We are a flight research group and need a single-seat electric multicopter for piloted experiments over our own field.
We will build twelve a year in small batches and keep changing the equipment on them.

1. It carries an 85 kg pilot. The seat and its mountings take 1,000 N.
2. Empty mass, with batteries, is 125 kg at most.
3. It hovers for 7 minutes with a fifth of the charge left, has peak thrust of at least 1.7 times take-off weight, and flies at up to 60 km/h.
4. After the loss of any one motor, motor controller or battery it can still land under control. No single electronic fault may end control.
5. Ready to fly, it fits a bay of 4.0 x 3.5 m.
6. For transport it packs down by hand, without tools or unplugging power leads, to 5.0 m long, 1.2 m wide and 1.5 m high.
7. The pilot stays restrained at 9 g forward. A 1 m/s landing does no damage. In a 2.5 m/s drop the frame may bend, but the pilot's seat load stays under 15 g.
8. One control, within 0.7 m of the strapped pilot's shoulder, cuts all drive power. The drives must not start unless the craft is properly set up for flight.
9. Batteries are 89 V nominal, to suit our chargers. They come out in units of 40 kg at most, and are within 10 K of air temperature 45 minutes after landing.
10. It works from mown grass or paving, in dry weather, at 0 to 35 °C, with dust and splashes.
11. It takes our bucket seats (M8 side mounts 290 mm apart, on faces 432 mm apart), harnesses with 7/16-20 UNF bolts, and displays with M4 holes on a 75 mm square.
12. Propellers, flight computers and motor controllers can be changed with hand tools.
13. Cost comes second where flight safety depends on it; everything else should be plain and mid-priced.

**Design reasoning**

**What the craft must lift and survive**

I size for 245 kg at take-off: about 145 kg of parts, 15 kg of cables and an 85 kg pilot. That is 2.40 kN. The other governing cases are 9 g forward and a hard drop onto the seat.

**Eight rotors in a small bay**

1. *Four arms, each with an upper and a lower rotor.* Four single rotors are lighter, but cannot stay balanced with one lost. Eight separate 1,194 mm rotors in a ring need a 3.12 m pitch circle and 4.3 m overall, so they miss the bay. Stacked in pairs they need 3.5 x 3.1 m. The price is some thrust lost in the lower rotors.

2. *Direct drive.* Hover takes an estimated 23 N m per motor at 2,680 rpm; the motors are rated at 25 N m and 45 N m peak. Thrust follows speed squared, so 3,760 rpm gives (3,760/2,680)² = 1.97 times the weight, or 4.73 kN. With 1,000 N on the seat, hover needs 24.6 N m, which is close to the rating.

3. *Each battery feeds an upper motor and the lower one diagonally opposite.* These turn opposite ways, so the other six still balance in pitch, roll and yaw. Each then needs 23 x 8/6 = 31 N m. That is above the continuous rating, so the pilot lands at once.

**A frame that is also the pilot's protection**

4. *A welded cage of 6061 tube.* A moulded shell needs tooling that twelve a year won't repay. Steel tube of 40 x 0.9 weighs 0.87 kg/m against 0.49 for aluminium of 40 x 1.5. Welding softens 6061, so the whole cage is aged afterwards, without a quench that would warp it. I count on 170 MPa at the welds.

5. *Walls follow the seat load.* A foam pad under the pilot crushes at 0.17 MPa x 240 x 260 mm = 10.6 kN, or 12.7 g on 85 kg. It sits nearer the rear seat bar, which takes about 69%. The rear diagonals are therefore 30 x 3 and the front ones 30 x 2.

6. *Shoulder belts are bolted to lugs on a 30 x 5 bar.* If they take 3.0 kN of the 7.5 kN at 9 g, the bar sees 1.5 kN x 211 mm / 2,127 mm³ = 149 MPa at the lugs' welds, against 170. A 30 x 3 bar would see 202. The lugs stand behind the bar, clear of the seat's way out.

7. *Beams of 60 x 4 carry the arms.* At peak thrust each arm lifts 1.18 kN, 651 mm outside the waist rail: 768 N m. The lead holes lie on the beam's flank, near the neutral axis, and leave about 8,500 mm³, so bending gives 90 MPa. Collar plates carry the beam to the rails' flanks. I estimate a local peak of 127 MPa there, still to be tested.

**Folding without breaking the motor leads**

8. *Hinged arms, not removable ones.* Removable arms would need six heavy phase contacts at each root. Here the leads run unbroken through the hinge, with a loose coil in the arm to pay out. The arm is swept 25° and folds another 65°, so it then points straight ahead or astern.

9. *A milled 7075 fork and tongue, 62 mm between cheeks.* The moment at the hinge is 1.18 kN x 0.625 m = 738 N m. Over 45 mm between bush centres that is 16.4 kN. Even if the hollow 16 mm pin took it all, the cheeks, 73 mm apart between centres, would bend it with 10.1 kN x 14 mm / 373 mm³ = 380 MPa, in steel of 600 MPa yield.

10. *Separate jobs for latch and lock.* A thumb screw in the latch draws the tongue onto its stop; a 10 mm ball-lock pin secures it. One switch sees the tongue and another the pin, so an arm reads as locked only when it is home and pinned.

11. *Four M8 screws hold each fork.* The flange moment is 784 N m. Lift tips the fork about the flange's upper edge, so each lower screw takes 784 x 58 / (2 x (58² + 18²)) = 6.2 kN. Tightening to 20 N m gives about 12.5 kN, twice that.

12. *Carbon arm tubes, 60 x 2.* At the socket's mouth, 1.18 kN x 493 mm / 5,114 mm³ = 114 MPa. An aluminium tube of that size would weigh 0.51 kg against 0.30.

**Batteries that must cool**

13. *Four packs in two boxes.* One box for all would weigh about 55 kg; two are about 28 kg each. They slide in from the tail on runners. Mica parts the packs.

14. *A fan for each pack.* In hover a pack gives 170 A through 24 milliohm: 694 W. Shut in, its 11.5 kJ/K would warm by 29 K in 8 minutes and cool very slowly. Air enters through floor slots, passes between the cells and leaves downward, as would a failing cell's gas.

**Control that outlives a fault**

15. *Three flight computers, two data buses and three supply lanes, each lane with a backup battery.* A contactor isolates each pack. The guarded stop button has a separate contact for each contactor. They close only with all four arms locked and no pack too worn or too warm.

**Making it at twelve a year**

- Tubes: sawn or bent, and most of them notched for their neighbours. Notches are slightly wide, to allow for weld fit.
- Tabs, decks, plates and trays: laser-cut, and folded or rolled where needed. Panel holes are 6.5 mm for M5, since welded tabs stray.
- Battery lids: punched, with ribs, and folded.
- Forks, sockets, latches and motor mounts: milled. Motor bases, bells, shafts and hinge pins: turned.
- Hoods and lenses: printed in PETG.
- Bought: motor windings and magnets, propellers, controllers, cell modules, contactors, computers, seat, harness and controls.

**Assembly and service**

1. Weld two side frames, join them with the cross tubes, and add beams and tabs. Age the cage, ream and tap the flanges, then coat.
2. Fit skid pads and feet, foot plate, controllers and avionics.
3. Fit seat, pad, harness, controls and display.
4. Slide in the battery boxes, plug them in and fit the panels.
5. Bolt on the forks. Build the arms and motors on the bench, pin the arms on and draw their leads through to the controllers.
6. Check spin directions and the stop circuit. Propellers go on last, with four M8 screws each; the motor stays whole when one comes off.

**Check against the brief**

1. Pilot and seat load: to be tested; hover torque is near its limit at 1,000 N.
2. Empty mass: **missed**, at about 160 kg with cables against 125. No cheap change saves 35 kg: will you accept 160 kg?
3. Hover: 28 Ah x 0.8 / 170 A = 7.9 minutes; thrust 1.97 times weight; both to be tested. At 60 km/h the motor base sees an estimated 67 MPa of alternating stress against 80 allowed. To be tested; 80 km/h has no margin. The flight computers limit tilt to hold it to 60 km/h; the angle is to be found in test.
4. Faults: provided for; to be tested. How long the motors bear 31 N m, against 25 rated, is still to be found in test; it must outlast the landing.
5. Bay: met, 3.5 x 3.1 m in 4.0 x 3.5 m.
6. Packed: met, about 4.3 x 0.97 x 1.29 m against 5.0 x 1.2 x 1.5 m, with the blades turned along the arms. Nothing else holds the blades, so each arm has a strap, which loops round both blades with the arm between them: 2 x (345 + 90) = 870 mm of its 1,000. In flight the four straps are wound round the harness bar, where a gap shows one left on an arm.
7. Restraint, landing and drop: to be tested. The pad stops 85 kg from 2.5 m/s in about 27 mm. The skids have only rubber feet, and I expect damage above 1.5 m/s.
8. Stop control: met, about 0.6 m from the shoulder, where 0.7 m is allowed. Start interlock: to be tested. Its switches can't see a blade strap left on an arm, so each start begins with one slow turn of every rotor at low torque; a strap stops that turn, and the start is refused.
9. Voltage and box mass: met; 24 cells x 3.7 V = 89 V, and a box weighs about 28 kg of the 40 allowed. Cooling: to be tested; with the key left on, since the fans stop without it, a time constant of about 16 minutes brings a 22 K rise to under 2 K in 45 minutes.
10. Surroundings: to be tested. The skids stand on rubber feet 29 mm thick; plain sleeves would hold the tubes only 9 mm up, which needs even ground. Whether 29 mm is enough on mown grass is to be tried there. Aged cells on a 35 °C day, ending in 30 s of peak thrust, may pass their 80 °C limit; the warning comes at 70 °C. The start interlock refuses packs too worn or too warm for such a flight; its limits are still to be found in test.
11. Display: met, M4 holes on a 75 mm square. Seat mounts: the M8 holes are 290 mm apart, as asked, but the brackets' faces stand exactly 432 mm apart. Welds stray, so the brackets must stand slightly wider, with shims. Seats without a well for the foam pad: **missed**. There the pad must lie on the seat's floor, and the headroom that this leaves has to be worked out on your seats. Harness: met; all five belts are bolted, with 7/16-20 UNF bolts in 11.5 mm holes.
12. Exchange of units: met. Propellers and motor controllers are held by screws; the flight computers sit on foam tape under a screwed hood.
13. Cost: not costed; the parts list has to be priced before release.

One more trade-off: the motor pods twist on their arms at an estimated 25 Hz. The rotors turn at 45 to 63 Hz from hover to peak thrust, and pass it while spinning up. Steering slows some further, so in flight the computers let no running rotor fall below 2,100 rpm, or 35 Hz. There it still gives (2,100/2,680)² = 61% of its hover thrust; whether that leaves enough steering is to be tested.

**Still open**

- The model that follows has a seat with a well, and nothing yet for a seat without one.
- That holds up its release, as do the play at the seat brackets, the limits still to be found in test, the test of steering with no rotor below 2,100 rpm, the trial on grass, the pricing of the parts list and the answer on mass.

design.py (build123d, millimetres) builds the pieces and their assembly, and ends with product, the parts list, where each made piece names the folder of its shop programs. Part 1 of 5:

FILE: design.py
"""Skyla V2, a single-seat multicopter: a welded tube cage, four folding arms and eight coaxial rotors."""

import math
from collections import namedtuple
from functools import cache

from build123d import *


Tube = namedtuple("Tube", "d wall")
Run = namedtuple("Run", "a b size")  # a straight length of tube, by two points on its axis
Strut = namedtuple("Strut", "run hosts")  # a straight tube, notched at both ends for the tubes that it meets
Panel = namedtuple("Panel", "place corners tabs")
Strap = namedtuple("Strap", "host lug plane line")  # its tube, the place of its lug (y out from the tube), and its line to the buckle in a plane

# ---- Cage. x forward, y to the pilot's left; u runs forward along the sloping waist, w square to it.
MAIN, SLIM, BRACE, LIGHT = Tube(40, 2), Tube(40, 1.5), Tube(30, 1.5), Tube(25, 1.5)  # walls
STOUT, HEAVY, SIDE_BAR = Tube(30, 2), Tube(30, 3), Tube(25, 2)  # carry the pilot at 9 g forward, and the crush pad's 10.6 kN downward
HARNESS_TUBE = Tube(30, 5)  # welded in its middle, where the shoulder belts bend it most
BEAM = Tube(60, 4)  # wall
GUSSET_T, GUSSET_FOOT, GUSSET_TOE = 3, (50, 100), 3  # along the rail from the beam's axis, toward the seat and away from it
GUSSET_COLLAR, GUSSET_PLAY, GUSSET_KNEE = 38, 0.3, (26, 35)  # radius and play round the beam; height and radius of the curve that runs out into the toes
TREAD, TREAD_X = Tube(18, 2), (467, 602)  # under the foot plate
FLOOR_X = (-562, -80, 400)  # the bars under the battery boxes
STAY, STAY_R, STAY_AT, STAY_ELBOW = Tube(10, 1), 40, (250, 340), (727, -232, 743)  # its ends: along the right pillar, and down the upper rail from the knee
BEND_R = 160
NOTCH_PLAY, RAIL_NOTCH_PLAY = 0.25, 2  # the notching cutter is this much wider than the tube that lies in the notch
VENT_D, VENT_AT = 3, 90  # lets the air out of a tube that is welded shut
PITCH = 7.4  # the waist falls toward the nose
WAIST = Pos(12, 0, 582) * Rot(0, PITCH, 0)
WAIST_Y, KINK_U, TAPER = 320, 810, 13
TAIL_U, TAIL_END, NOSE_U, NOSE_END = -1250, -1270, 1270, 1300
ROOF_Y, PEAK, KNEE, BROW_Z = 170, (-520, 1250), (535, 1018), 545
SKID_Y, SKID_Z, HEEL_X, TOE_X = 255, 29, -705, 705
POST_U, POST_FROM_PEAK, PILLAR_U, PILLAR_FROM_KNEE = -590, 92, 715, 55
DIAGONAL_U, VEE, SIDE_BAR_AT = (-615, 780), (50, 254, 15), 0.34  # the diagonals aim at one point under the skid's axis
CONSOLE_U, END_BAR_U, SEAT_BAR_Z = 560, 1170, 205
HARNESS_Z = 845  # between the posts, level with the pilot's shoulders
TAIL_CROSS_Z, NOSE_CROSS_Z = (240, 570), (105, 295)
BEAM_U, BEAM_W, BEAM_HALF = 877, 51, 341  # the gussets hold the beams 1 clear of the waist rails
LEAD_HOLE_D = 38
PAD_X, PAD_L, PAD_RIBS = (-486, 545), 84, 4
SKID_FOOT = (50, 49, 10)  # width, depth under the skid's axis, corner: holds the skid tubes 29 above the ground, for mown grass
LIFT = SKID_FOOT[1] - SKID_Z  # the craft is laid out with its feet this far under z = 0, and then raised onto them
TAB_W, TAB_T, TAB_HOLE = 24, 5, 16
PANEL_HOLE_D = 6.5  # for M5, with room for the welded tabs to stray
SHELF_T, STICK_SHELF_T, CONSOLE_T = 3, 5, 3
BEACON_SHELF, ROOF_SHELF, STICK_SHELF = (70, 75), (220, 90), (70, 88)  # along the tube, out from it
STICK_AT, STICK_OUT, SHELF_WINDOW = 585, 57, 32  # along the side bar, and in from it; the hole that lightens a shelf under its unit

# ---- Panels
PANEL_T, PANEL_GAP = 1.5, 4
WING_FOOT_X, WING_ROOF_X = -145, -160
WING_EDGE = [(-122, 1056, 45), (-404, 989, 100), (-404, 827, 170)]  # x, z, radius: the head guard's front edge
TRIM, TRIM_GRIP, TRIM_RUN = (12, 6), 9, (35, 480)  # the trim on that edge: section, depth of its groove, and its ends along the edge from the roof
FIN_SLOPE_X, FIN_FOOT_X, FIN_R, FIN_TAB = -825, -612, 110, 200
FIN_EDGE = [(-797, 862, 200)]
NOSE_T, NOSE_TOP_Z, NOSE_LOW_Z, NOSE_R, NOSE_SCOOP = 0.8, 692, 300, 10, 28
NOSE_HALF = (176, 184, 200)  # half widths at the top, at the waist and at the bottom
FOOT_T, FOOT_FROM_X, FOOT_HALF, FOOT_R = 1.5, 466, 222, 30
FOOT_HOLE_D, FOOT_PITCH = 22, 52
DECK_T, DECK_U, DECK_TAB_U, BAY_U = 2, (945, 1151), 1005, (-842, -680)
BAY_WINDOW, BAY_WINDOW_Y = (120, 36), 222
DISPLAY_PLATE, DISPLAY_LEAN, DISPLAY_WINDOW = (130, 135), 22, 76
SWITCH_PLATE, SWITCH_PLATE_AT, SWITCH_TABS = (216, 58), 437, 190  # on the left side bar, behind the climb lever

# ---- Arms. In an arm's frame x runs outward from the flange, y toward the side that it folds to.
SWEEP, ARM_L = 25, 663
ARM = Tube(60, 2)  # carbon, laid along and round the tube: the pods twist on it at 25 Hz, under the rotors' 35 to 63 in flight
ARM_BAND_X, ARM_BAND = 280, (5, 1.2)
FOLD = 65
FLANGE = (96, 76, 15)  # its thickness is the thread of the fork's screws
FLANGE_END, FLANGE_CROWN = (58, 6), (36, 20)  # length and corner radius of its ends, and of its edges over and under the beam
FORK_H, FORK_BACK, FORK_GAP, FORK_Y = 84, 20, 62, (-62, 61)
FORK_LOBE = (67, 70, 10)  # the corner round the lock pin's second hole, and its radius
FORK_BOLTS, FORK_BOLT_SINK, FORK_BOLT_HEAD = (72, 40), 9, 14
FORK_RELIEF, STOP_HALF = (18, 0.5), 10  # clears the knuckle, and the tongue but for a land at mid-height, so that droop doesn't prise the joint
DOWEL, DOWEL_Y, DOWEL_SEAT, DOWEL_BORE, DOWEL_DEPTH = (6, 16), 40, 5.97, 6.03, 11  # two clock the fork on its flange
CABLE_BORE, CABLE_MOUTH, CABLE_LINER = 45, 2, (42, 18)  # lined with nylon where the leads bend at the fold: bore, length
HINGE, KNUCKLE_R, HINGE_D = (38, 40), 18, 16
LOCK, LOCK_D, LOCK_BORE, LOCK_PULL = (38, -31), 10, 10.03, 92
STOW_R, STOW_ANGLE = 25, 45  # from the hinge to the hole in which the lock pin holds the folded arm
LEAD_IN = 0.5  # chamfer at the mouths of the reamed holes
SENSOR_AT = (33, -14)  # sees the tongue; 1.5 diameters clear of the fork's back
LOCK_SWITCH, LOCK_SWITCH_GAP = (5, 0.5, 26), 0.4  # sees the lock pin in the lower cheek: thread, pitch, length
BUSH_D, BUSH_L, BUSH_FLANGE = 20, 15, (30, 1)
PIN_HEAD, PIN_THREAD, PIN_BORE, PIN_KEY = (24, 4), (12, 20), (8, 60), (8, 8)  # hollow, with a hexagon socket
TONGUE_H, TONGUE_END, TONGUE_SIDE, HEEL_L = 59.8, 76, -41, 16
LIP_X, LIP_Y, LIP_ROOT = 60, -53.4, -36
SOCKET_D, SOCKET_FLOOR, SOCKET_END, SOCKET_NECK, SOCKET_SCREW_X = 70, 82, 170, (65, 142), (102, 128)
SOCKET_BORE, SPOT_FACE = 60.4, 10  # 0.2 of glue line
ARM_SCREW, ARM_SCREW_SEAT = (5, 4, 3.5, 6), 34.4  # thread and its length, dog and whole length: the dogs clock the tube and end inside its wall
LATCH, LATCH_PIN_D, LATCH_PIN_SEAT, LATCH_BORE, LATCH_SWING = (31, -52), 10, 9.97, 10.03, 35
LATCH_H, LATCH_HALF, LATCH_END, LATCH_HOOK = 61.3, 9.5, 39, 8
LATCH_PLAY, LATCH_SCREW = 0.6, (6, 3, 12)  # between hook and lip; the thumb screw that takes it up: thread, y, length
LATCH_KNOB, LATCH_DOG, LATCH_DOG_HOLE, LATCH_TURNS = (24, 5, 12, 10), (4, 3), (4.8, 4), 4  # DIN 464 head and collar; its dog stands in a hole of the lip
WAVE_WASHER = (10.2, 15.5, 0.3, 0.9)  # bore, outside, strip, height as drawn
LATCH_GROOVES, LATCH_GROOVE = (6, 16, 26), (4, 1.5)
MOUNT_H, MOUNT_WALL, MOUNT_NOSE, MOUNT_FLOOR, MOUNT_SCREW_X = 88, 2.5, -104, -59, -88
MOUNT_FRONT, MOUNT_SIDE, MOUNT_CORNER = (68, 50), 69, 35
MOUNT_BLOCK, MOUNT_THROAT = -56, 50
MOUNT_TAPS = (6, 12), (4, 9)  # thread and depth, for the motors and the lamp
PLATE_T, PLATE_LIP, PLATE_NOSE = 1.5, 1.5, (-100, 37)
LAMP_PLATE, LAMP_SCREWS = (96, 88, 3), (78, 68)
LENS, LENS_WALL, LENS_SCREWS, LAMP_LEAD_D = (80, 66, 12), 2, (42, 32), 12
BOARD_T = 1.6

# ---- Motors. z runs from the motor plate toward the propeller
BASE_D, BASE_T, BASE_PILOT, BASE_SCREW_R, BASE_EAR = 134, 5, (50, 3), 72, 15  # the screws stand outside the rotor; the pilot's corner lies under the hub
VENT_HOLE_D, VENT_R = 28, 48
LEAD_BUSH = (24, 32, 1.5)  # lines the vent that the motor's leads pass: bore, flange, its thickness
HUB_D, HUB_TOP, HUB_SHOULDER, HUB_LIP = 52, 85, 58, 37
HUB_FILLET = 3  # at the hub's foot, where the propeller bends the flange twice a turn
BEARING, BEARING_RING, UPPER_BEARING_Z = (20, 42, 12), 27, 68  # 6004
BEARING_SEAT = 41.97  # N7; the rings go into the warmed hub with high-temperature retaining compound, which holds them when the hub has grown at 90 C
CLIP_T, CLIP_GROOVE = 1.75, (44.5, 1.85)  # DIN 472, 42 bore
STATOR_D, STATOR_Z, STATOR_H, STATOR_TEETH, END_TURN, WINDING_W = 119, 21, 54, 36, 8, 6.3
AIR_GAP, MAGNETS, RING_BORE, RING_FROM, RING_TO = 0.7, 42, 126, 12, 83  # the magnets' steel ring is the can's lower part
BELL_D, BELL_BORE, BELL_FROM, BELL_TOP, BELL_WEB = 130, 123, 76.5, 108, 3
BELL_HOLLOW = (126, 85)  # above the magnet ring's seat the wall is thinned to this bore, from this height
BELL_BOSS, BELL_VENTS, BELL_SINK = (64, 4), (6, 22, 46), 9.2
SHAFT_COLLAR, SHAFT_FLANGE, SPIGOT_D, SPIGOT_TOP = 25, (54, 8), 20, 127
SHAFT_THREAD, SHAFT_BORE, SHAFT_TAIL_BORE = (16, 1.5, -23), (14, 105), (10, 38)
PROP_D, PROP_PITCH, PROP_HUB, PROP_SCREW_R = 1194, 457, (72, 30), 20  # 47 x 18 inch
BLADE = [(26, 44, 24), (60, 58, 23), (100, 88, 19), (150, 112, 15), (220, 114, 12), (320, 100, 9), (420, 82, 7), (510, 62, 5), (570, 42, 3.5), (PROP_D / 2, 20, 2)]  # radius, chord, thickness
COVER_D, COVER_T = 62, 4
ARMS = {"front right": (1, -1), "front left": (1, 1), "rear right": (-1, -1), "rear left": (-1, 1)}
BLADE_HEADING = {"front right": (-73, 34), "front left": (85, -39), "rear right": (51, -81), "rear left": (-33, 17)}  # upper, lower; from +x

# ---- Battery boxes
BOX, BOX_X, TRAY_T, LID_T, LID_SKIRT, SHEET_R = (505, 440, 110), (-347, 200), 1.2, 1, 20, 2
CORNER_GAP = 0.15  # the walls meet edge to edge, and are welded
LID_PLAY = 0.5  # all round the tray, for the scatter of the folds and the powder on both; the screws draw the tray's tall walls out to the skirt
RUNNER, RUNNER_T, RUNNER_FROM, RUNNER_FLARE, RUNNER_STOP = (26, 20), 2, -610, (25, 20), 14  # shelf and fence; the lead-in's length and angle
RUNNER_EAR, RUNNER_PLAY, RUNNER_HOLE = (40, 34), {-1: 0, 1: 2}, {-1: 7.4, 1: 11}  # the boxes are screwed against the right fence, and float in the left one
BOX_Z = SKID_Z + BRACE.d / 2 + RUNNER_T
BOX_FOOT_X, BOX_SCREW_Z, BOX_SPACER = 160, 20, (6.2, 10, 5)
HANDLE, HANDLE_SPAN, HANDLE_BOW, HANDLE_Z = (25, 2), 140, 20, 45
LID_SCREW_X, LID_SCREW_DROP, LID_SEAL = (-195, -65, 65, 195), 11, (8, 3)
LID_RIB, LID_RIB_X, LID_RIB_Y = (14, 120, 2.5, 3), (-25, 40, 105, 170), 130
CELL, CELL_PITCH, CELL_GRID, MODULE_H, MODULE_Y = (21, 70), 22, (21, 8), 82, 122  # 21700 cells, 24 in series by 7
LINER_T, FIRE_WALL_T, FIRE_WALL_Y = 0.5, 1, 31.5  # mica; the wall runs in a Z, and gives each pack its module and half of the aisle
INLET, INLET_PITCH, INLET_COUNT = (104, 17, 3), 110, 4  # slots in the floor, in a row under each row of a module's air holes: length, width, corner
INLET_SCREEN, MODULE_RECESS, MODULE_AIR_D = (444, 158, 0.2), (446, 160, 2), 4.5  # the air holes in a module's base share the flow out evenly
FAN, FAN_BORE, FAN_HUB, FAN_X = (60, 38), 57, 35, 32  # one on the floor of each pack's aisle, blowing downward
FAN_HOLES, FAN_HOLE_D, FAN_SCREW, FAN_LEAD_AT = 50, 4.5, (3, 35, 6.9, 0.7), (-28, 16)  # the 60 mm fan's standard pattern; thread, length, flange and its height
OUTLET_SPOKE, OUTLET_R, STANDOFF_D = 3, 2, 4.2  # the floor is the fan's finger guard: four curved slots between hub and bore
POWER_RAIL, POWER_RAIL_X = (184, 32, 8), 155
CONTACTOR_X, FUSE_X, FUSE_TABS, CONTACTOR_EARS, FUSE_EARS = 104, 195, (-30, 21, 33), 68, 90
CONVERTER, CONVERTER_AT, COIL_CONVERTER, COIL_CONVERTER_AT = (60, 40, 13), (150, 185), (32, 32, 12), (100, 148)
PRECHARGE, PRECHARGE_AT = (60, 40, 22), (165, 58)
PACK_SOCKET_AT, PACK_SOCKET, PACK_MOUTH, PACK_SOCKET_SCREWS = (-224, 120), (38, 92), (28, 84), (36, 76)  # the screws: apart, and high on the tray's end wall
PACK_PLUG, PACK_NOSE = (32, 92, 24), (22, 78, 20)  # four 8 mm contacts, 14 apart, and a field of signal pins
LID_WINDOW = (PACK_MOUTH[0] + 2, PACK_MOUTH[1] + 2, 4)

# ---- Controllers and avionics
ESC, ESC_U, ESC_Y, ESC_SCREWS = (150, 80, 48), 1056, (75, 165), (130, 60)
ESC_PLUG, ESC_PLUG_NOSE = (78, 30, 26), (72, 24, 22)  # five 8 mm contacts, 14 apart, for the supply and the phases, and a row of Hall pins
PLUG_GRIP = 0.06  # by which a plug's nose is tight in its socket
HUB_BOX, HUB_SCREWS = (80, 50, 20), 60
RANGER_U, RANGER_SCREWS = 1120, 26
HOOD, HOOD_WALL, HOOD_SCREWS, HOOD_NOTCH = (140, 390, 55), 1.6, (126, 376), (86, 44)
HOOD_SEAL_T, HOOD_SEAL_Z, HOOD_SEAL_SPARE = 8, 34, 3  # the foam block in that notch, the height of the cables in it, and what the hood squeezes
TRAY, TRAY_Y, GEL, GEL_AT = (100, 150, 1.5), 0, (20, 6), (70, 110)
COMPUTER, COMPUTER_PITCH = (90, 44, 28), 48
BACKUP, BACKUP_Y, BACKUP_PITCH = (105, 28, 26), 128, 31
BACKUP_PLAY, BACKUP_COMB = 0.3, 47  # each side of a battery; the combs' distance from its middle
INTERLOCK, INTERLOCK_Y, INTERLOCK_SCREWS, STANDOFF_H = (110, 90), -130, (100, 80), 8
BACKUP_PLUGS, COMPUTER_PLUGS = [(x, 35) for x in (-20, -30, -40)], [(x, 35) for x in (22, 31, 40)]  # on the interlock board
TRUNK_PLUGS, BEACON_PLUG = [(x, -34) for x in (-32, -16, 0, 16)], (32, -30)  # rear A and B, front A and B

# ---- Cockpit
SEAT_ROWS = [  # back line x, z; rim x, z; half width
    (290, 266, 296, 322, 188), (150, 245, 165, 340, 190), (-30, 228, 45, 375, 196), (-150, 260, -20, 410, 204), (-220, 385, -70, 475, 212),
    (-285, 600, -160, 625, 225), (-330, 780, -220, 790, 245), (-355, 890, -190, 890, 175), (-370, 965, -125, 955, 150), (-378, 1030, -215, 1020, 135)]
SEAT_SHELL, SEAT_RIM = 22, 14  # shell with its foam
SEAT_Y, SEAT_BOLT_X, SEAT_BOLT_Z = 216, (-30, 260), 295  # side mounts 290 apart, as on FIA 8855 seats
SEAT_BRACKET, SEAT_BRACKET_WINDOW = (90, 15, 6), (34, 32)  # foot, metal round the screw, thickness; diameter and height
SEAT_RAIL_Y, SEAT_RAIL_TOP = SEAT_Y + SEAT_BRACKET[2] / 2, SEAT_BAR_Z + HEAVY.d / 2
STRAP_W, STRAP_T, SHOULDER_Y = 50, 2, 60
LAP_X, LAP_RISE, LAP_SLOT, BUCKLE_AT = -108, 65, 112, 61  # the lap belts' anchors and slope; along that slope to their slots and to the buckle
ANCHOR, ANCHOR_HOLE = (50, 45, 5), (11.5, 25)
ANCHOR_BOLT = (11.1, 1.27, 22.2, 15.9)  # 7/16-20 UNF, the seat belt thread: diameter, pitch, length, across flats
CRUSH_PAD, CRUSH_PAD_AT, WELL_WALL = (240, 260, 50), (10, 0, 236), 8  # the pilot sits on it, in a well of the seat: 10 kN over 35 mm take a fall of 3 m/s
STICK_BASE, STICK_PIVOT, STICK_SCREWS, STICK_TILT, STICK_TWIST = (54, 54, 40), 26, 40, 20, 15
DISPLAY, DISPLAY_AT, DISPLAY_SCREWS = (220, 128, 14), 106, 75  # VESA 75
SWITCH_X, SWITCH_Y, SWITCH_D = {"Key switch": -52, "Run switch": -7, "Stop button": 43}, -45, 22  # 22 mm panel holes
SWITCH_STEM, CONTACTS, CONTACTS_DROP = (20, 22), (30, 30, 34), 16  # the contact blocks, and their tops under the plate's face
SWITCH_COVER, SWITCH_COVER_WALL, SWITCH_COVER_SCREWS = (160, 44, 72), 1.6, 150
MIRROR, MIRROR_AT, MIRROR_OUT, MIRROR_STALK, MIRROR_STUD = (90, 54, 22), 130, 36, 50, 14
SEAT_WAY = (-190, 780), 58, (-15, 50)  # the seat leaves by reclining about this point, rising, and then moving to the side
AERIAL, AERIAL_U = (16, 95), 270
RADIO_JACK, RADIO_JACK_AT = (6.4, 8), (12, 24)  # SMA, one at each end for an aerial
GNSS, GNSS_X, RADIO, RADIO_SCREWS, BEACON, BEACON_SCREWS = (60, 18), 75, (80, 60, 36), 50, (64, 44, 20), 40

# ---- Cables
LINK_D, POWER_D, PHASE_D, TRUNK_D, SIGNAL_D, THIN_D = 15, 9, 7, 6, 4, 3  # 70, 25 and 16 mm2 in silicone; ten to twelve cores, four to six cores, a pair or coax
CABLE_BEND = 3.1  # radius of a bend, in diameters
LANE, RIBBON_PITCH = 8, 10  # between neighbours in an arm, and in a pack's ribbon
WAIST_LANE, WAIST_PITCH, POST_LANES = (26, 19), 7, (20, 26)  # from a waist rail's axis, inward and up; from a post's or pillar's, inward
LOOM_LANE, LOOM_HALF = (15, 21), 2.3  # the four stop leads lie in a square, beside and above the axes of the left seat rail and the rear seat bar
RISER_U, ESC_LEAD_W, ESC_DC_Y = 922, 27, 26
LEAD_DEPTH, CROSSING_DEPTH, LEAD_SWEEP = -40, {-1: -62, 1: -76}, (170, 200, 120)  # under the waist; the rear leads' rise from the lid: where, and its two radii
COIL_X, COIL_RUN_IN, COIL_TURNS, COIL_SWELL = (140, 567), 72, 2, 11  # in the arm the leads lie in a loose coil, which pays out at the fold
TIE_W, TIE_T = 7.6, 1.5
BLADE_STRAP, BLADE_STRAP_Y = (20, 1.5), (-195, -170, 150, 175)  # width and thickness; their places on the harness bar
LEAD_TIE_Z, RAIL_TIE_U = {-1: (470, 535), 1: (272, 355)}, {-1: (-520, -470, -330, -120, 235, 400, 620), 1: (400, 520)}
POST_TIE_AT, PILLAR_TIE_AT, BEAM_TIE_Y = (100, 300, 510), 300, -105
SEAT_TIE_X, LOOM_TIE_X, LOOM_TIE_Y = (110, 180), 30, (180, 45, -45)
STICK_LEAD_U = 330  # where the leads of stick, lever and switches climb the side panels to the waist
BEAM_LANE = (8, -37)  # the rear trunks under their beam: ahead of the axis, and below it
RED, SHEATH = "red rubber", "black rubber"

CLEAR = {3: 3.4, 4: 4.5, 5: 5.5, 6: 6.6, 8: 9}  # clearance holes by thread
CLINCH = {4: (5.4, 7.9, 2), 5: (6.4, 8.7, 2), 6: (8.7, 11, 4)}  # self-clinching nuts: shank, body, its height

LOW, HIGH = (Align.CENTER, Align.CENTER, Align.MIN), (Align.CENTER, Align.CENTER, Align.MAX)
AHEAD = (Align.MIN, Align.CENTER)
FLIP = Rot(180, 0, 0)


# ---------------------------------------------------------------- geometry
def sin(angle):
    return math.sin(math.radians(angle))


def cos(angle):
    return math.cos(math.radians(angle))


def tan(angle):
    return math.tan(math.radians(angle))


def grid(across, along):
    """The four corners of a pattern of holes."""
    return [(i * across / 2, k * along / 2) for i in (-1, 1) for k in (-1, 1)]


def ring(radius, count, start=0):
    return [(radius * cos(start + 360 * k / count), radius * sin(start + 360 * k / count)) for k in range(count)]


def point(place, *xyz):
    return (place * Pos(*xyz)).position


def toward(place, *xyz):
    return (point(place, *xyz) - place.position).normalized()


def heading(run):
    return (run.b - run.a).normalized()


def square_to(way, axis):
    return (way - axis * way.dot(axis)).normalized()


def along(run, distance):
    """The point so far from the run's start, or from its end if negative."""
    return (run.a if distance >= 0 else run.b) + heading(run) * distance


def where(run, x=None, z=None):
    """The point of a run at that x or z."""
    return run.a + (run.b - run.a) * ((x - run.a.X) / (run.b.X - run.a.X) if z is None else (z - run.a.Z) / (run.b.Z - run.a.Z))


def nearest(run, other):
    """The point of a run that lies closest to another's axis."""
    normal = heading(other).cross(heading(run).cross(heading(other)))
    return run.a + heading(run) * ((other.a - run.a).dot(normal) / heading(run).dot(normal))


def across(v):
    return Vector(v.X, -v.Y, v.Z)


def other_side(place):
    """The place of the mirror image of a piece that is symmetric in its own x."""
    plane = Plane(place)
    return Plane(across(plane.origin), x_dir=-across(plane.x_dir), z_dir=across(plane.z_dir)).location


def corner(before, at, after, radius):
    """Start, middle and end of the arc that rounds a corner."""
    back, on = (before - at).normalized(), (after - at).normalized()
    half = back.get_angle(on) / 2
    reach = radius / tan(half)
    return at + back * reach, at + (back + on).normalized() * (radius / sin(half) - radius), at + on * reach


def rounded_path(points, radii, closed=False):
    arcs = [corner(points[k - 1], p, points[(k + 1) % len(points)], r) if r else (p, p, p) for k, (p, r) in enumerate(zip(points, radii))]
    edges = []
    for k, arc in enumerate(arcs):
        if radii[k]:
            edges.append(Edge.make_three_point_arc(*arc))
        following = arcs[(k + 1) % len(arcs)][0]
        if (closed or k < len(arcs) - 1) and (following - arc[2]).length > 1e-6:
            edges.append(Edge.make_line(arc[2], following))
    return Wire(edges)


def outline(corners):
    """A face from corners (x, y, radius)."""
    if sum(a[0] * b[1] - a[1] * b[0] for a, b in zip(corners, [*corners[1:], corners[0]])) < 0:
        corners = corners[::-1]
    return Face(rounded_path([Vector(c[0], c[1]) for c in corners], [c[2] for c in corners], closed=True))


def both_halves(corners):
    """An outline that is symmetric about x, from its corners on the +y side."""
    return [*corners, *((x, -y, r) for x, y, r in corners[::-1])]


def inset(corners):
    """Corners (point, radius, inset of the edge that follows) moved inward edge by edge."""
    points = [Vector(c[0].X, c[0].Y) for c in corners]
    turn = math.copysign(1, sum(a.cross(b).Z for a, b in zip(points, [*points[1:], points[0]])))
    edges = []
    for a, b, c in zip(points, [*points[1:], points[0]], corners):
        shift = Vector(0, 0, turn).cross((b - a).normalized()) * c[2]
        edges.append(Run(a + shift, b + shift, None))
    return [(*tuple(nearest(edge, edges[k - 1]))[:2], corners[k][1]) for k, edge in enumerate(edges)]


def fold(flat, x, width, angle, radius, thickness):
    """Adds a bend at x to the sheet whose underside lies in flat, and gives the place of the next flat."""
    axis_z = thickness + radius if angle > 0 else -radius
    section = Face(Wire.make_polygon([(x, -width / 2, 0), (x, width / 2, 0), (x, width / 2, thickness), (x, -width / 2, thickness)]))
    add(Solid.revolve(section, abs(angle), Axis((x, 0, axis_z), (0, -math.copysign(1, angle), 0))).moved(flat))
    return flat * Pos(x, 0, axis_z) * Rot(0, -angle, 0) * Pos(0, 0, -axis_z)


def turned(profile):
    """A round piece about z from its section, as (diameter, z)."""
    with BuildPart() as piece:
        with BuildSketch(Plane.XZ):
            add(outline([(d / 2, z, 0) for d, z in profile]))
        revolve(axis=Axis.Z)
    return piece.part


# ---------------------------------------------------------------- the cage's lines; side is -1 on the right, 1 on the left
def waist_y(u):
    return WAIST_Y - max(abs(u) - KINK_U, 0) * tan(TAPER)


def on_waist(u, side):
    return point(WAIST, u, side * waist_y(u), 0)


@cache
def rails(side):
    """The straight runs of each bent rail, from tail to nose."""
    tail, nose = on_waist(TAIL_U, side), on_waist(NOSE_U, side)
    nodes = {"waist": [on_waist(u, side) for u in (TAIL_END, -KINK_U, KINK_U, NOSE_END)],
             "upper": [tail, *(Vector(x, side * ROOF_Y, z) for x, z in (PEAK, KNEE)), Vector(nose.X, nose.Y, BROW_Z), nose],
             "lower": [tail, *(Vector(x, side * SKID_Y, SKID_Z) for x in (HEEL_X, TOE_X)), nose]}
    return {name: [Run(a, b, MAIN if name == "waist" else SLIM) for a, b in zip(p, p[1:])] for name, p in nodes.items()}


def strut(a, b, size, first, second):
    line = Run(a, b, size)
    return Strut(Run(nearest(line, first), nearest(line, second), size), (first, second))


@cache
def side_struts(side):
    waist, roof, skid = (rails(side)[name][1] for name in ("waist", "upper", "lower"))
    vee = Vector(VEE[0], side * VEE[1], VEE[2])
    rear, front = (strut(on_waist(u, side), vee, size, waist, skid) for u, size in zip(DIAGONAL_U, (HEAVY, STOUT)))
    bar = [d.run.a + (vee - d.run.a) * SIDE_BAR_AT for d in (rear, front)]
    return {"post": strut(on_waist(POST_U, side), along(roof, POST_FROM_PEAK), HEAVY, waist, roof),
            "pillar": strut(on_waist(PILLAR_U, side), along(roof, -PILLAR_FROM_KNEE), BRACE, waist, roof),
            "rear diagonal": rear, "front diagonal": front, "side bar": strut(*bar, SIDE_BAR, rear.run, front.run)}


def cross_bar(host, at, size=BRACE):
    """A tube straight across, from a point on a right-hand run to its mirror image."""
    return strut(at, across(at), size, host, Run(across(host.a), across(host.b), host.size))


def floor_bar(x):
    skid = rails(-1)["lower"][1]
    return cross_bar(skid, where(skid, x=x))


def tread_bar(x):
    skid = rails(-1)["lower"][1]
    return cross_bar(skid, where(skid, x=x) - Vector(0, 0, TREAD.d / 2), TREAD)


def end_bar(end):
    return cross_bar(rails(-1)["waist"][1 + end], on_waist(end * END_BAR_U, -1))


@cache
def cross_struts():
    waist, roof, right = rails(-1)["waist"][1], rails(-1)["upper"][1], side_struts(-1)
    bars = {"hoop bar": cross_bar(roof, right["post"].run.b), "knee bar": cross_bar(roof, right["pillar"].run.b),
            "harness bar": cross_bar(right["post"].run, where(right["post"].run, z=HARNESS_Z), HARNESS_TUBE), "console bar": cross_bar(waist, on_waist(CONSOLE_U, -1))}
    for name, leg, (low, high) in (("tail", 0, TAIL_CROSS_Z), ("nose", 2, NOSE_CROSS_Z)):
        r, l = (rails(side)["lower"][leg] for side in (-1, 1))
        brace = strut(where(r, z=low), where(l, z=high), LIGHT, r, l)
        bars[f"{name} brace"] = brace
        bars[f"upper {name} stay"] = strut(where(r, z=high), where(l, z=low), LIGHT, r, brace.run)
        bars[f"lower {name} stay"] = strut(where(l, z=low), where(r, z=high), LIGHT, l, brace.run)
    for name in ("rear", "front"):
        diagonal = right[f"{name} diagonal"].run
        bars[f"{name} seat bar"] = cross_bar(diagonal, where(diagonal, z=SEAT_BAR_Z), diagonal.size)
    return bars


def seat_rail(side):
    bars = [cross_struts()[f"{name} seat bar"].run for name in ("rear", "front")]
    return strut(*(Vector(bar.a.X, side * SEAT_RAIL_Y, SEAT_BAR_Z) for bar in bars), HEAVY, *bars)


def stay_runs():
    """The thin stay between the right pillar and the upper rail: its two legs, and the tubes that they meet."""
    hosts = side_struts(-1)["pillar"].run, rails(-1)["upper"][2]
    foot, head = (along(host, at) for host, at in zip(hosts, STAY_AT))
    return [Run(foot, Vector(STAY_ELBOW), STAY), Run(Vector(STAY_ELBOW), head, STAY)], hosts


def strut_place(s):
    way = heading(s.run)
    return Plane(s.run.a, x_dir=square_to(heading(s.hosts[0]), way), z_dir=way).location


def rail_place(runs):
    return Plane(runs[0].a, x_dir=heading(runs[0]), z_dir=heading(runs[0]).cross(heading(runs[1]))).location


def notch(place, run, host, play=NOTCH_PLAY):
    """The cutter that seats a run, which starts at its host, on that host: its axis in the piece, and its diameter."""
    centre = nearest(host, run) - square_to(heading(run), heading(host)) * (play / 2)
    return place.inverse() * Plane(centre, z_dir=heading(host)).location, host.size.d + play


def backward(run):
    return Run(run.b, run.a, run.size)


def strut_notches(s):
    return [notch(strut_place(s), run, host) for run, host in zip((s.run, backward(s.run)), s.hosts)]


def end_notches(runs, hosts, play=NOTCH_PLAY):
    return [notch(rail_place(runs), run, host, play) for run, host in zip((runs[0], backward(runs[-1])), hosts)]


def rail_notches(name, side):
    waist = rails(side)["waist"]
    return [] if name == "waist" else end_notches(rails(side)[name], (waist[0], waist[-1]), RAIL_NOTCH_PLAY)


def rail_nodes(runs):
    return [point(rail_place(runs).inverse(), p) for p in (runs[0].a, *(run.b for run in runs))]


def beam_place(end):
    """x toward the nose or tail, y along the beam."""
    return WAIST * Rot(0, 0, 90 - 90 * end) * Pos(BEAM_U, 0, BEAM_W)


def gusset_place(end, side, flank):
    """Against the outer (1) or inner (-1) flank of a waist rail: on its axis's level under the beam, x along it away from the seat."""
    beside = flank * (MAIN.d + GUSSET_T) / 2
    way = toward(WAIST, end * cos(TAPER), -side * sin(TAPER), 0)
    middle = point(WAIST, end * BEAM_U, side * (waist_y(BEAM_U) + beside / cos(TAPER)), 0)
    return Plane(middle, x_dir=way, z_dir=way.cross(toward(WAIST, 0, 0, 1))).location * Pos(0, 0, -GUSSET_T / 2)


def arm_place(end, side):
    """Upright frame on the flange's face, x along the arm."""
    way = toward(WAIST, end * sin(SWEEP), side * cos(SWEEP), 0)
    root = point(WAIST, end * BEAM_U, side * BEAM_HALF, BEAM_W) + way * FLANGE[2]
    return Plane(root, x_dir=way, z_dir=square_to(Vector(0, 0, 1), way)).location


# ---------------------------------------------------------------- panels and their tabs
def butt(place, run, at, inside, width=TAB_W, thickness=TAB_T):
    """In the frame place: a plate under that plane, whose edge butts on run, at so far along it, on the side of the point inside."""
    back = place.inverse()
    ends = [point(back, along(run, at) + heading(run) * k * width / 2) for k in (-1, 1)]
    out = Vector(0, 0, 1).cross(ends[1] - ends[0]).normalized()
    out *= math.copysign(1, out.dot(point(back, inside) - ends[0]))
    a, b = (Vector(p.X, p.Y) + out * math.sqrt((run.size.d / 2) ** 2 - max(p.Z, -thickness - p.Z, 0) ** 2) for p in ends)
    return Plane((a + b) / 2, x_dir=square_to(out, (b - a).normalized()).cross(Vector(0, 0, 1)), z_dir=(0, 0, 1)).location


def tab_holes(tabs):
    return [tuple(point(tab, 0, TAB_HOLE, 0))[:2] for tab, _ in tabs]


def plane_through(a, b, c, facing):
    normal = (b - a).cross(c - a).normalized()
    return Plane(a, x_dir=b - a, z_dir=normal * math.copysign(1, normal.dot(Vector(facing)))).location


def on_side(place, x, z):
    """The point of a side panel's plane at that x and z."""
    p, n = place.position, toward(place, 0, 0, 1)
    return Vector(x, p.Y - (n.X * (x - p.X) + n.Z * (z - p.Z)) / n.Y, z)


def panel(place, corners, tabs, inside=None):
    """corners: (point, radius, the tube along the next edge or None); tabs: (run, distance along it, that tube's name)."""
    inside = inside or sum((c[0] for c in corners), Vector()) / len(corners)
    edge = inset([(point(place.inverse(), p), r, size.d / 2 + PANEL_GAP if size else 0) for p, r, size in corners])
    return Panel(place, edge, [(butt(place, run, at, inside), host) for run, at, host in tabs])


@cache
def side_panels():
    """The right side's panels; the left ones are the same pieces turned over."""
    struts = {name: s.run for name, s in side_struts(-1).items()}
    rear, front, bar, post = (struts[name] for name in ("rear diagonal", "front diagonal", "side bar", "post"))
    waist, (slope, roof) = rails(-1)["waist"][1], rails(-1)["upper"][:2]
    vee, outside = Vector(VEE[0], -VEE[1], VEE[2]), (0, -1, 0)
    flank = plane_through(rear.a, front.a, vee, outside)
    wing = plane_through(post.a, post.b, waist.b, outside)
    fin = plane_through(post.a, post.b, along(slope, -FIN_TAB) - Vector(0, TAB_T / 2, 0), outside)
    return {
        "Upper side panel": panel(flank, [(rear.a, 4, MAIN), (front.a, 4, BRACE), (bar.b, 4, LIGHT), (bar.a, 4, BRACE)],
                                  [*((waist, at, "waist") for at in (380, 870, 1360)), *((bar, at, "side bar") for at in (90, -110))]),
        "Lower side panel": panel(flank, [(bar.a, 4, LIGHT), (bar.b, 4, BRACE), (vee, 60, BRACE)],
                                  [(bar, 160, "side bar"), (bar, -200, "side bar"), (rear, -150, "rear diagonal"), (front, -150, "front diagonal")]),
        "Head guard": panel(wing, [(post.a, 4, BRACE), (post.b, 4, MAIN), (where(roof, x=WING_ROOF_X), 20, None), *((on_side(wing, x, z), r, None) for x, z, r in WING_EDGE), (where(waist, x=WING_FOOT_X), 3, MAIN)],
                            [(post, 130, "post"), (post, -150, "post"), (roof, 310, "upper"), (waist, 500, "waist")], on_side(wing, WING_EDGE[1][0], WING_EDGE[1][1])),
        "Tail fin": panel(fin, [(post.a, 4, BRACE), (post.b, 4, MAIN), (roof.a, FIN_R, MAIN), (where(slope, x=FIN_SLOPE_X), FIN_R, None), *((on_side(fin, x, z), r, None) for x, z, r in FIN_EDGE), (where(waist, x=FIN_FOOT_X), 4, MAIN)],
                          [(post, 140, "post"), (post, -220, "post"), (slope, -FIN_TAB, "upper")])}


def between(run):
    """The plane of a right-hand run and its mirror image: at the run's start, x along it, y to the left."""
    way = square_to(heading(run), Vector(0, 1, 0))
    return Plane((run.a.X, 0, run.a.Z), x_dir=way, z_dir=way.cross(Vector(0, 1, 0))).location


def bar_plane(bar, way):
    """A plane through a cross bar's axis, at its middle, with y the given way out from it."""
    return Plane((bar.run.a + bar.run.b) / 2, x_dir=heading(bar.run), z_dir=heading(bar.run).cross(Vector(way))).location


def bar_tabs(place, bar, half, name):
    middle = (bar.run.b - bar.run.a).length / 2
    return [(butt(place, bar.run, middle + k * half, point(place, 0, 100, 0)), name) for k in (-1, 1)]


def waist_tabs(place, us):
    runs = [(side, rails(side)["waist"][1 + (u > KINK_U) - (u < -KINK_U)], u) for u in us for side in (-1, 1)]
    return [(butt(place, run, (on_waist(u, side) - run.a).length, point(WAIST, u, 0, 0)), ("waist", side)) for side, run, u in runs]


def deck_corners(us):
    return both_halves([(u, waist_y(u) - MAIN.d / 2 - 2 * PANEL_GAP + 3, 6) for u in us])


@cache
def deck(end):
    """The controllers' deck in the nose (1) or tail (-1)."""
    place, bar = WAIST * Rot(0, 0, 90 - 90 * end), end_bar(end)
    middle = (bar.run.b - bar.run.a).length / 2
    on_bar = [(butt(place, bar.run, middle + k * sum(ESC_Y) / 2, place.position), f"end bar {end}") for k in (-1, 1)]
    return Panel(place, deck_corners(DECK_U), waist_tabs(place, [end * DECK_TAB_U]) + on_bar)


@cache
def cockpit_panels():
    bar, side_bar = cross_struts()["console bar"], side_struts(1)["side bar"].run
    display = bar_plane(bar, (sin(DISPLAY_LEAN), 0, cos(DISPLAY_LEAN))) * Rot(0, 180, 0)
    switches = Plane(along(side_bar, SWITCH_PLATE_AT), x_dir=heading(side_bar), z_dir=square_to(Vector(0, 0, 1), heading(side_bar))).location
    plate = lambda width, reach, tube, way: [(k * width / 2, way * (tube.d / 2 + PANEL_GAP + y), r) for k, y, r in ((-1, 0, 6), (1, 0, 6), (1, reach, 12), (-1, reach, 12))]
    on_side_bar = [(butt(switches, side_bar, SWITCH_PLATE_AT + k * SWITCH_TABS / 2, Vector()), ("side bar", 1)) for k in (-1, 1)]
    return {"Avionics deck": Panel(WAIST, deck_corners(BAY_U), waist_tabs(WAIST, (BAY_U[0] + 64, BAY_U[1] - TAB_W))),
            "Switch plate": Panel(switches, plate(*SWITCH_PLATE, SIDE_BAR, -1), on_side_bar),
            "Display plate": Panel(display, plate(*DISPLAY_PLATE, BRACE, 1), bar_tabs(display, bar, 40, "console bar"))}


def sheet_run(runs, radii):
    """For a sheet that follows right-hand runs across the cage: each flat's place and length, and each bend's angle."""
    flat = [Run(Vector(r.a.X, 0, r.a.Z), Vector(r.b.X, 0, r.b.Z), r.size) for r in runs]
    angles = [-math.copysign(heading(a).get_angle(heading(b)), heading(a).cross(heading(b)).Y) for a, b in zip(flat, flat[1:])]
    cuts = [0, *(r * tan(abs(a) / 2) for r, a in zip(radii, angles)), 0]
    return [between(r) * Pos(cuts[k], 0, 0) for k, r in enumerate(flat)], [(r.b - r.a).length - cuts[k] - cuts[k + 1] for k, r in enumerate(flat)], angles


@cache
def nose_sheet():
    slope, drop, leg = *rails(-1)["upper"][2:], backward(rails(-1)["lower"][2])
    runs = [Run(where(slope, z=NOSE_TOP_Z), slope.b, MAIN), drop, Run(leg.a, where(leg, z=NOSE_LOW_Z), MAIN)]
    places, lengths, angles = sheet_run(runs, (BEND_R, NOSE_R))
    tabs = [[(butt(places[0], runs[0], at, places[0].position), "upper") for at in (30, 140)], [], [(butt(places[2], runs[2], -25, places[2].position), "lower")]]
    return places, lengths, angles, tabs


@cache
def foot_sheet():
    (_, skid, leg), stay = rails(-1)["lower"], cross_struts()["upper nose stay"].run
    runs = [Run(where(skid, x=FOOT_FROM_X), skid.b, MAIN), Run(leg.a, where(leg, z=stay.b.Z), MAIN)]
    places, lengths, angles = sheet_run(runs, (FOOT_R + FOOT_T,))
    brace = cross_struts()["nose brace"].run
    tabs = [[(butt(places[0], runs[0], at, places[0].position), "lower") for at in (24, 164)], [(butt(places[1], brace, 170, places[1].position), "nose brace")]]
    return places, lengths, angles, tabs


# ---------------------------------------------------------------- cage pieces: 6061, TIG welded
# Welding leaves 6061 soft. The welded cage is aged as one before it is coated, with no quench to warp it; that gives 170 MPa at the welds, and the walls are sized for it.
def cut_notches(notches):
    for axis, d in notches:
        with Locations(axis):
            Cylinder(d / 2, 4 * d, mode=Mode.SUBTRACT)


def notched_tube(s):
    size = s.run.size
    with BuildPart() as tube:
        with BuildSketch():
            Circle(size.d / 2)
            Circle(size.d / 2 - size.wall, mode=Mode.SUBTRACT)
        extrude(amount=(s.run.b - s.run.a).length)
        cut_notches(strut_notches(s))
        with BuildSketch(Plane.YZ):
            with Locations((0, VENT_AT)):
                Circle(VENT_D / 2)
        extrude(amount=-size.d, mode=Mode.SUBTRACT)
    return tube.part


def bent_tube(runs, radius, notches):
    nodes, size = rail_nodes(runs), runs[0].size
    with BuildPart() as rail:
        with BuildSketch(Plane.YZ):
            Circle(size.d / 2)
            Circle(size.d / 2 - size.wall, mode=Mode.SUBTRACT)
        sweep(path=rounded_path(nodes, [0, *[radius] * (len(nodes) - 2), 0]))
        if notches:
            cut_notches(notches)
            with Locations((VENT_AT, 0, 0)):
                Cylinder(VENT_D / 2, size.d, rotation=(-90, 0, 0), align=LOW, mode=Mode.SUBTRACT)
    return rail.part


def bent_rail(name, side):
    return bent_tube(rails(side)[name], BEND_R, rail_notches(name, side))


def make_pillar_stay():
    runs, hosts = stay_runs()
    return bent_tube(runs, STAY_R, end_notches(runs, hosts))


def make_waist_rail():
    return bent_rail("waist", -1)


def make_upper_rail_right():
    return bent_rail("upper", -1)


def make_upper_rail_left():
    return bent_rail("upper", 1)


def make_lower_rail_right():
    return bent_rail("lower", -1)


def make_lower_rail_left():
    return bent_rail("lower", 1)


def make_post_right():
    return notched_tube(side_struts(-1)["post"])


def make_post_left():
    return notched_tube(side_struts(1)["post"])


def make_pillar_right():
    return notched_tube(side_struts(-1)["pillar"])


def make_pillar_left():
    return notched_tube(side_struts(1)["pillar"])


def make_rear_diagonal_right():
    return notched_tube(side_struts(-1)["rear diagonal"])


def make_rear_diagonal_left():
    return notched_tube(side_struts(1)["rear diagonal"])


def make_front_diagonal_right():
    return notched_tube(side_struts(-1)["front diagonal"])


def make_front_diagonal_left():
    return notched_tube(side_struts(1)["front diagonal"])


def make_side_bar_right():
    return notched_tube(side_struts(-1)["side bar"])


def make_side_bar_left():
    return notched_tube(side_struts(1)["side bar"])


def make_hoop_bar():
    return notched_tube(cross_struts()["hoop bar"])


def make_knee_bar():
    return notched_tube(cross_struts()["knee bar"])


def make_harness_bar():
    return notched_tube(cross_struts()["harness bar"])


def make_console_bar():
    return notched_tube(cross_struts()["console bar"])


def make_rear_seat_bar():
    return notched_tube(cross_struts()["rear seat bar"])


def make_front_seat_bar():
    return notched_tube(cross_struts()["front seat bar"])


def make_seat_rail():
    return notched_tube(seat_rail(1))


def make_tail_brace():
    return notched_tube(cross_struts()["tail brace"])


def make_upper_tail_stay():
    return notched_tube(cross_struts()["upper tail stay"])


def make_lower_tail_stay():
    return notched_tube(cross_struts()["lower tail stay"])


def make_nose_brace():
    return notched_tube(cross_struts()["nose brace"])

def make_upper_nose_stay():
    return notched_tube(cross_struts()["upper nose stay"])


def make_lower_nose_stay():
    return notched_tube(cross_struts()["lower nose stay"])


def make_floor_bar():
    return notched_tube(floor_bar(0))


def make_tread_bar():
    return notched_tube(tread_bar(0))


def make_end_bar():
    return notched_tube(end_bar(1))


def make_arm_beam():
    """Carries two arms: mitred for their flanges, with a hole for each motor's leads."""
    with BuildPart() as beam:
        with BuildSketch(Plane.XZ):
            Circle(BEAM.d / 2)
            Circle(BEAM.d / 2 - BEAM.wall, mode=Mode.SUBTRACT)
        extrude(amount=BEAM_HALF + BEAM.d, both=True)
        for side in (-1, 1):
            split(bisect_by=Plane((0, side * BEAM_HALF, 0), z_dir=(sin(SWEEP), side * cos(SWEEP), 0)), keep=Keep.BOTTOM)
        with BuildSketch(Plane.YZ):
            with Locations(*[(side * y, 0) for y in ESC_Y for side in (-1, 1)]):
                Circle(LEAD_HOLE_D / 2)
        extrude(amount=BEAM.d, mode=Mode.SUBTRACT)
    return beam.part


def plate(face, thickness, *holes):
    """A flat piece with holes, given as (diameter, places)."""
    with BuildPart() as piece:
        with BuildSketch():
            add(face)
            for d, places in holes:
                with Locations(*places):
                    Circle(d / 2, mode=Mode.SUBTRACT)
        extrude(amount=thickness)
    return piece.part


def block(length, width, radius):
    return outline(both_halves([(-length / 2, width / 2, radius), (length / 2, width / 2, radius)]))


def tongue_shape(width, reach, radius):
    """A plate that is welded along its square edge."""
    return outline([(-width / 2, 0, 0), (width / 2, 0, 0), (width / 2, reach, radius), (-width / 2, reach, radius)])


def dowels():
    return [(k * DOWEL_Y, 0) for k in (-1, 1)]


def make_beam_flange():
    """Highest over the beam's weld, and tapered toward its ends; its bore is the beam's."""
    (width, height, thickness), (end, corner), (crown, blend) = FLANGE, FLANGE_END, FLANGE_CROWN
    shape = outline(both_halves([(-width / 2, end / 2, corner), (-crown / 2, height / 2, blend), (crown / 2, height / 2, blend), (width / 2, end / 2, corner)]))
    return plate(shape, thickness, (BEAM.d - 2 * BEAM.wall, [(0, 0)]), (8, grid(*FORK_BOLTS)), (DOWEL_SEAT, dowels()))


def make_gusset():
    """A collar round the beam, with a long foot that is welded to a waist rail's flank, where bending leaves the rail unstrained.
    The beam crosses it aslant, so the hole is a short slot. It is welded up once the beam's flange is on."""
    (heel, toe), (knee, curve), top = GUSSET_FOOT, GUSSET_KNEE, BEAM_W + GUSSET_COLLAR
    with BuildPart() as gusset:
        with BuildSketch():
            add(outline([(-heel, 0, 0), (toe, 0, 0), (toe, GUSSET_TOE, 0), (GUSSET_COLLAR, knee, curve), (GUSSET_COLLAR, top, GUSSET_COLLAR),
                         (-GUSSET_COLLAR, top, GUSSET_COLLAR), (-GUSSET_COLLAR, knee, curve), (-heel, GUSSET_TOE, 0)]))
            with Locations((0, BEAM_W)):
                SlotOverall(BEAM.d / cos(TAPER) + GUSSET_T * tan(TAPER) + GUSSET_PLAY, BEAM.d + GUSSET_PLAY, mode=Mode.SUBTRACT)
        extrude(amount=GUSSET_T)
    return gusset.part


def make_tab():
    return plate(tongue_shape(TAB_W, TAB_HOLE + 9, 8), TAB_T, (5, [(0, TAB_HOLE)]))


def make_mirror_lug():
    """Stands out behind a pillar; the origin is on the pillar's axis."""
    with BuildPart() as lug:
        with BuildSketch():
            with Locations((0, BRACE.d / 3)):
                add(tongue_shape(BRACE.d - 2, MIRROR_OUT, 10))
            Circle(BRACE.d / 2, mode=Mode.SUBTRACT)
            with Locations((0, MIRROR_OUT)):
                Circle(CLEAR[5] / 2, mode=Mode.SUBTRACT)
        extrude(amount=TAB_T)
    return lug.part


def box_screws():
    return [middle + k * BOX_FOOT_X for middle in BOX_X for k in (-1, 1)]


def runner(side):
    """An angle for the battery boxes to slide on, flared at the tail, with a stop at the front; y is 0 on the fence's inner face."""
    (shelf, fence), (flare, angle), bend = RUNNER, RUNNER_FLARE, SHEET_R + RUNNER_T
    front = BOX_X[1] + BOX[0] / 2 + 0.5 - SHEET_R
    middle, length, flat = (front + RUNNER_FROM) / 2, front - RUNNER_FROM, shelf - SHEET_R
    with BuildPart() as angle_bar:
        floor = Pos(middle, -side * (SHEET_R + flat / 2), 0)
        add(plate(block(length, flat, 0), RUNNER_T).moved(floor))
        wall = fold(floor * Rot(0, 0, 90 * side), flat / 2, length, 90, SHEET_R, RUNNER_T)
        with BuildSketch(wall):
            Rectangle(fence - bend, length, align=AHEAD)
            with Locations(*[Pos(0, side * (middle - x)) * Rot(0, 0, -90) for x in box_screws()]):
                add(tongue_shape(RUNNER_EAR[0], RUNNER_EAR[1] - bend, 10))
            with Locations(*[(RUNNER_T + BOX_SCREW_Z - bend, side * (middle - x)) for x in box_screws()]):
                Circle(RUNNER_HOLE[side] / 2, mode=Mode.SUBTRACT)
        extrude(amount=RUNNER_T)
        inboard = floor * Pos(0, -side * RUNNER_T, 0)
        upright = wall * Pos((fence - bend) / 2 + RUNNER_T, 0, 0) * Rot(0, 0, 90 * side)
        for place, width, turn, reach in ((inboard, flat, 90, RUNNER_STOP - bend), (inboard * Rot(0, 0, 180), flat, -angle, flare), (upright, fence - bend, -angle, flare)):
            with BuildSketch(fold(place, length / 2, width - 2 * RUNNER_T, turn, SHEET_R, RUNNER_T)):
                Rectangle(reach, width - 2 * RUNNER_T, align=AHEAD)
            extrude(amount=RUNNER_T)
    return angle_bar.part


def make_runner_right():
    return runner(-1)


def make_runner_left():
    return runner(1)


def make_anchor_lug():
    return plate(tongue_shape(*ANCHOR[:2], 16), ANCHOR[2], (ANCHOR_HOLE[0], [(0, ANCHOR_HOLE[1])]))


def make_seat_bracket():
    """Stands on a seat rail; the origin is in the middle of its foot."""
    (foot, eye, thick), high = SEAT_BRACKET, SEAT_BOLT_Z - SEAT_RAIL_TOP
    return plate(outline([(-foot / 2, 0, 0), (foot / 2, 0, 0), (eye, high + eye, 12), (-eye, high + eye, 12)]), thick, (CLEAR[8], [(0, high)]),
                 (SEAT_BRACKET_WINDOW[0], [(0, SEAT_BRACKET_WINDOW[1])]))


def make_beacon_shelf():
    return plate(tongue_shape(*BEACON_SHELF, 12), SHELF_T, (CLEAR[4], [(k * BEACON_SCREWS / 2, BEACON_SHELF[1] - 30) for k in (-1, 1)]))


def make_roof_shelf():
    middle = ROOF_SHELF[1] / 2 + 5
    return plate(tongue_shape(*ROOF_SHELF, 20), SHELF_T, (CLEAR[4], [(k * x, middle) for k in (-1, 1) for x in (GNSS_X, RADIO_SCREWS / 2)]))


def make_stick_shelf():
    return plate(tongue_shape(*STICK_SHELF, 10), STICK_SHELF_T, (CLEAR[4], [(x, STICK_OUT + y) for x, y in grid(STICK_SCREWS, STICK_SCREWS)]), (SHELF_WINDOW, [(0, STICK_OUT)]))


def make_skid_pad():
    """Half of a ribbed rubber sleeve."""
    pitch = PAD_L / PAD_RIBS
    with BuildPart() as pad:
        with BuildSketch(Plane.XZ):
            with Locations((MAIN.d / 2 + 0.05, 0)):
                Rectangle(3, PAD_L, align=AHEAD)
            with Locations((MAIN.d / 2 + 1, 0)), GridLocations(0, pitch, 1, PAD_RIBS):
                RectangleRounded(SKID_Z - MAIN.d / 2 - 1, pitch - 7, 3, align=AHEAD)
        revolve(axis=Axis.Z, revolution_arc=180)
    return pad.part


def make_skid_foot():
    """A rubber block under a skid, grooved for its tube; y runs down from the tube's axis."""
    return plate(tongue_shape(*SKID_FOOT), PAD_L, (MAIN.d + 0.1, [(0, 0)]))


def make_tube_plug():
    # Its soft ribs, which take up the scatter of the tube's bore, are drawn as a plain shank
    bore = MAIN.d - 2 * MAIN.wall
    return turned([(0, 6), (MAIN.d - 14, 5), (MAIN.d, 2), (MAIN.d, 0), (bore + 0.04, 0), (bore + 0.04, -13), (bore - 2, -15), (bore - 6, -15), (bore - 6, 0), (0, 0)])


# ---------------------------------------------------------------- panels
def flat_panel(p, thickness, *holes):
    return plate(outline(p.corners), thickness, (PANEL_HOLE_D, tab_holes(p.tabs)), *holes)


def make_upper_side_panel():
    return flat_panel(side_panels()["Upper side panel"], PANEL_T)


def make_lower_side_panel():
    return flat_panel(side_panels()["Lower side panel"], PANEL_T)


def make_head_guard():
    return flat_panel(side_panels()["Head guard"], PANEL_T)


def make_edge_trim():
    """In the head guard's frame."""
    corners, (width, thick) = side_panels()["Head guard"].corners[2:], TRIM
    edge = rounded_path([Vector(x, y, PANEL_T / 2) for x, y, _ in corners], [0, *(r for _, _, r in corners[1:-1]), 0])
    run = edge.trim(*(at / edge.length for at in TRIM_RUN))
    with BuildPart() as trim:
        with BuildSketch(Plane(run @ 0, x_dir=(run % 0).cross(Vector(0, 0, 1)), z_dir=run % 0)):
            with Locations((TRIM_GRIP - width / 2, 0)):
                RectangleRounded(width, thick, 2)
            Rectangle(width, PANEL_T, align=AHEAD, mode=Mode.SUBTRACT)
        sweep(path=run)
    return trim.part


def make_tail_fin():
    return flat_panel(side_panels()["Tail fin"], PANEL_T)


def both_sides(holes):
    return [(x, k * y) for x, y in holes for k in (-1, 1)]


def make_nose_panel():
    _, lengths, angles, tabs = nose_sheet()
    top, middle, low = NOSE_HALF
    scoop = round(((top - TAB_HOLE) ** 2 / NOSE_SCOOP + NOSE_SCOOP) / 2)
    with BuildPart() as nose:
        with BuildSketch():
            add(outline(both_halves([(0, top, 8), (lengths[0], middle, 0)])))
            with Locations((NOSE_SCOOP - scoop, 0)):
                Circle(scoop, mode=Mode.SUBTRACT)
            with Locations(*both_sides(tab_holes(tabs[0]))):
                Circle(PANEL_HOLE_D / 2, mode=Mode.SUBTRACT)
        extrude(amount=NOSE_T)
        front = fold(Location(), lengths[0], 2 * middle, angles[0], BEND_R, NOSE_T)
        with BuildSketch(front):
            Rectangle(lengths[1], 2 * middle, align=AHEAD)
        extrude(amount=NOSE_T)
        chin = fold(front, lengths[1], 2 * middle, angles[1], NOSE_R, NOSE_T)
        with BuildSketch(chin):
            add(outline(both_halves([(0, middle, 0), (lengths[2], low, 8)])))
            with Locations(*both_sides(tab_holes(tabs[2]))):
                Circle(PANEL_HOLE_D / 2, mode=Mode.SUBTRACT)
        extrude(amount=NOSE_T)
    return nose.part


def make_foot_plate():
    """A perforated floor that rises under the pilot's feet, into the lower quarter of the nose's cross."""
    places, lengths, angles, tabs = foot_sheet()
    brace = cross_struts()["nose brace"].run
    a, b = (point(places[1].inverse(), p) for p in (brace.a, brace.b))
    edge = lambda y: a.X + (b.X - a.X) * (-abs(y) - a.Y) / (b.Y - a.Y) - (LIGHT.d / 2 + PANEL_GAP) * (b - a).length / (b.Y - a.Y)
    screws = [both_sides(tab_holes(t)) for t in tabs]
    field = [(FOOT_PITCH * (i + 0.7), FOOT_PITCH * k) for i in range(6) for k in range(-3, 4)]
    with BuildPart() as foot:
        add(plate(outline(both_halves([(0, FOOT_HALF + 9, 8), (lengths[0] - 30, FOOT_HALF + 9, 20), (lengths[0] - 8, FOOT_HALF, 10), (lengths[0], FOOT_HALF, 0)])), FOOT_T,
                  (PANEL_HOLE_D, screws[0]), (FOOT_HOLE_D, [p for p in field if p[0] < lengths[0] - FOOT_HOLE_D])))
        ramp = fold(Location(), lengths[0], 2 * FOOT_HALF, angles[0], FOOT_R, FOOT_T)
        with BuildSketch(ramp):
            add(outline([(0, FOOT_HALF, 0), (edge(FOOT_HALF - 6), FOOT_HALF - 6, 10), (edge(0), 0, 20), (edge(FOOT_HALF - 6), 6 - FOOT_HALF, 10), (0, -FOOT_HALF, 0)]))
            with Locations(*screws[1]):
                Circle(PANEL_HOLE_D / 2, mode=Mode.SUBTRACT)
            with Locations(*[p for p in field if p[0] < edge(p[1]) - FOOT_HOLE_D and min(math.dist(p, s) for s in screws[1]) > FOOT_HOLE_D]):
                Circle(FOOT_HOLE_D / 2, mode=Mode.SUBTRACT)
        extrude(amount=FOOT_T)
    return foot.part


def make_controller_deck():
    seats = [(ESC_U, side * y) for y in ESC_Y for side in (-1, 1)]
    screws = [(u + a, y + b) for u, y in seats for a, b in grid(*ESC_SCREWS)] + [(ESC_U + k * HUB_SCREWS / 2, 0) for k in (-1, 1)]
    with BuildPart() as sheet:
        add(flat_panel(deck(1), DECK_T, (CLEAR[4], screws), (CLEAR[3], [(RANGER_U, k * RANGER_SCREWS / 2) for k in (-1, 1)])))
        with BuildSketch():
            with Locations(*seats):
                RectangleRounded(ESC[0] - 36, ESC[1] - 16, 12)
        extrude(amount=DECK_T, mode=Mode.SUBTRACT)
    return sheet.part


def make_avionics_deck():
    u = sum(BAY_U) / 2
    with BuildPart() as sheet:
        add(flat_panel(cockpit_panels()["Avionics deck"], DECK_T, (CLEAR[3], [(u + a, b) for a, b in grid(*HOOD_SCREWS)]),
                       (STANDOFF_D, [(u + a, INTERLOCK_Y + b) for a, b in grid(*INTERLOCK_SCREWS)])))
        with BuildSketch():
            with Locations(*both_sides([(u, BAY_WINDOW_Y)])):
                SlotOverall(*BAY_WINDOW)
        extrude(amount=DECK_T, mode=Mode.SUBTRACT)
    return sheet.part
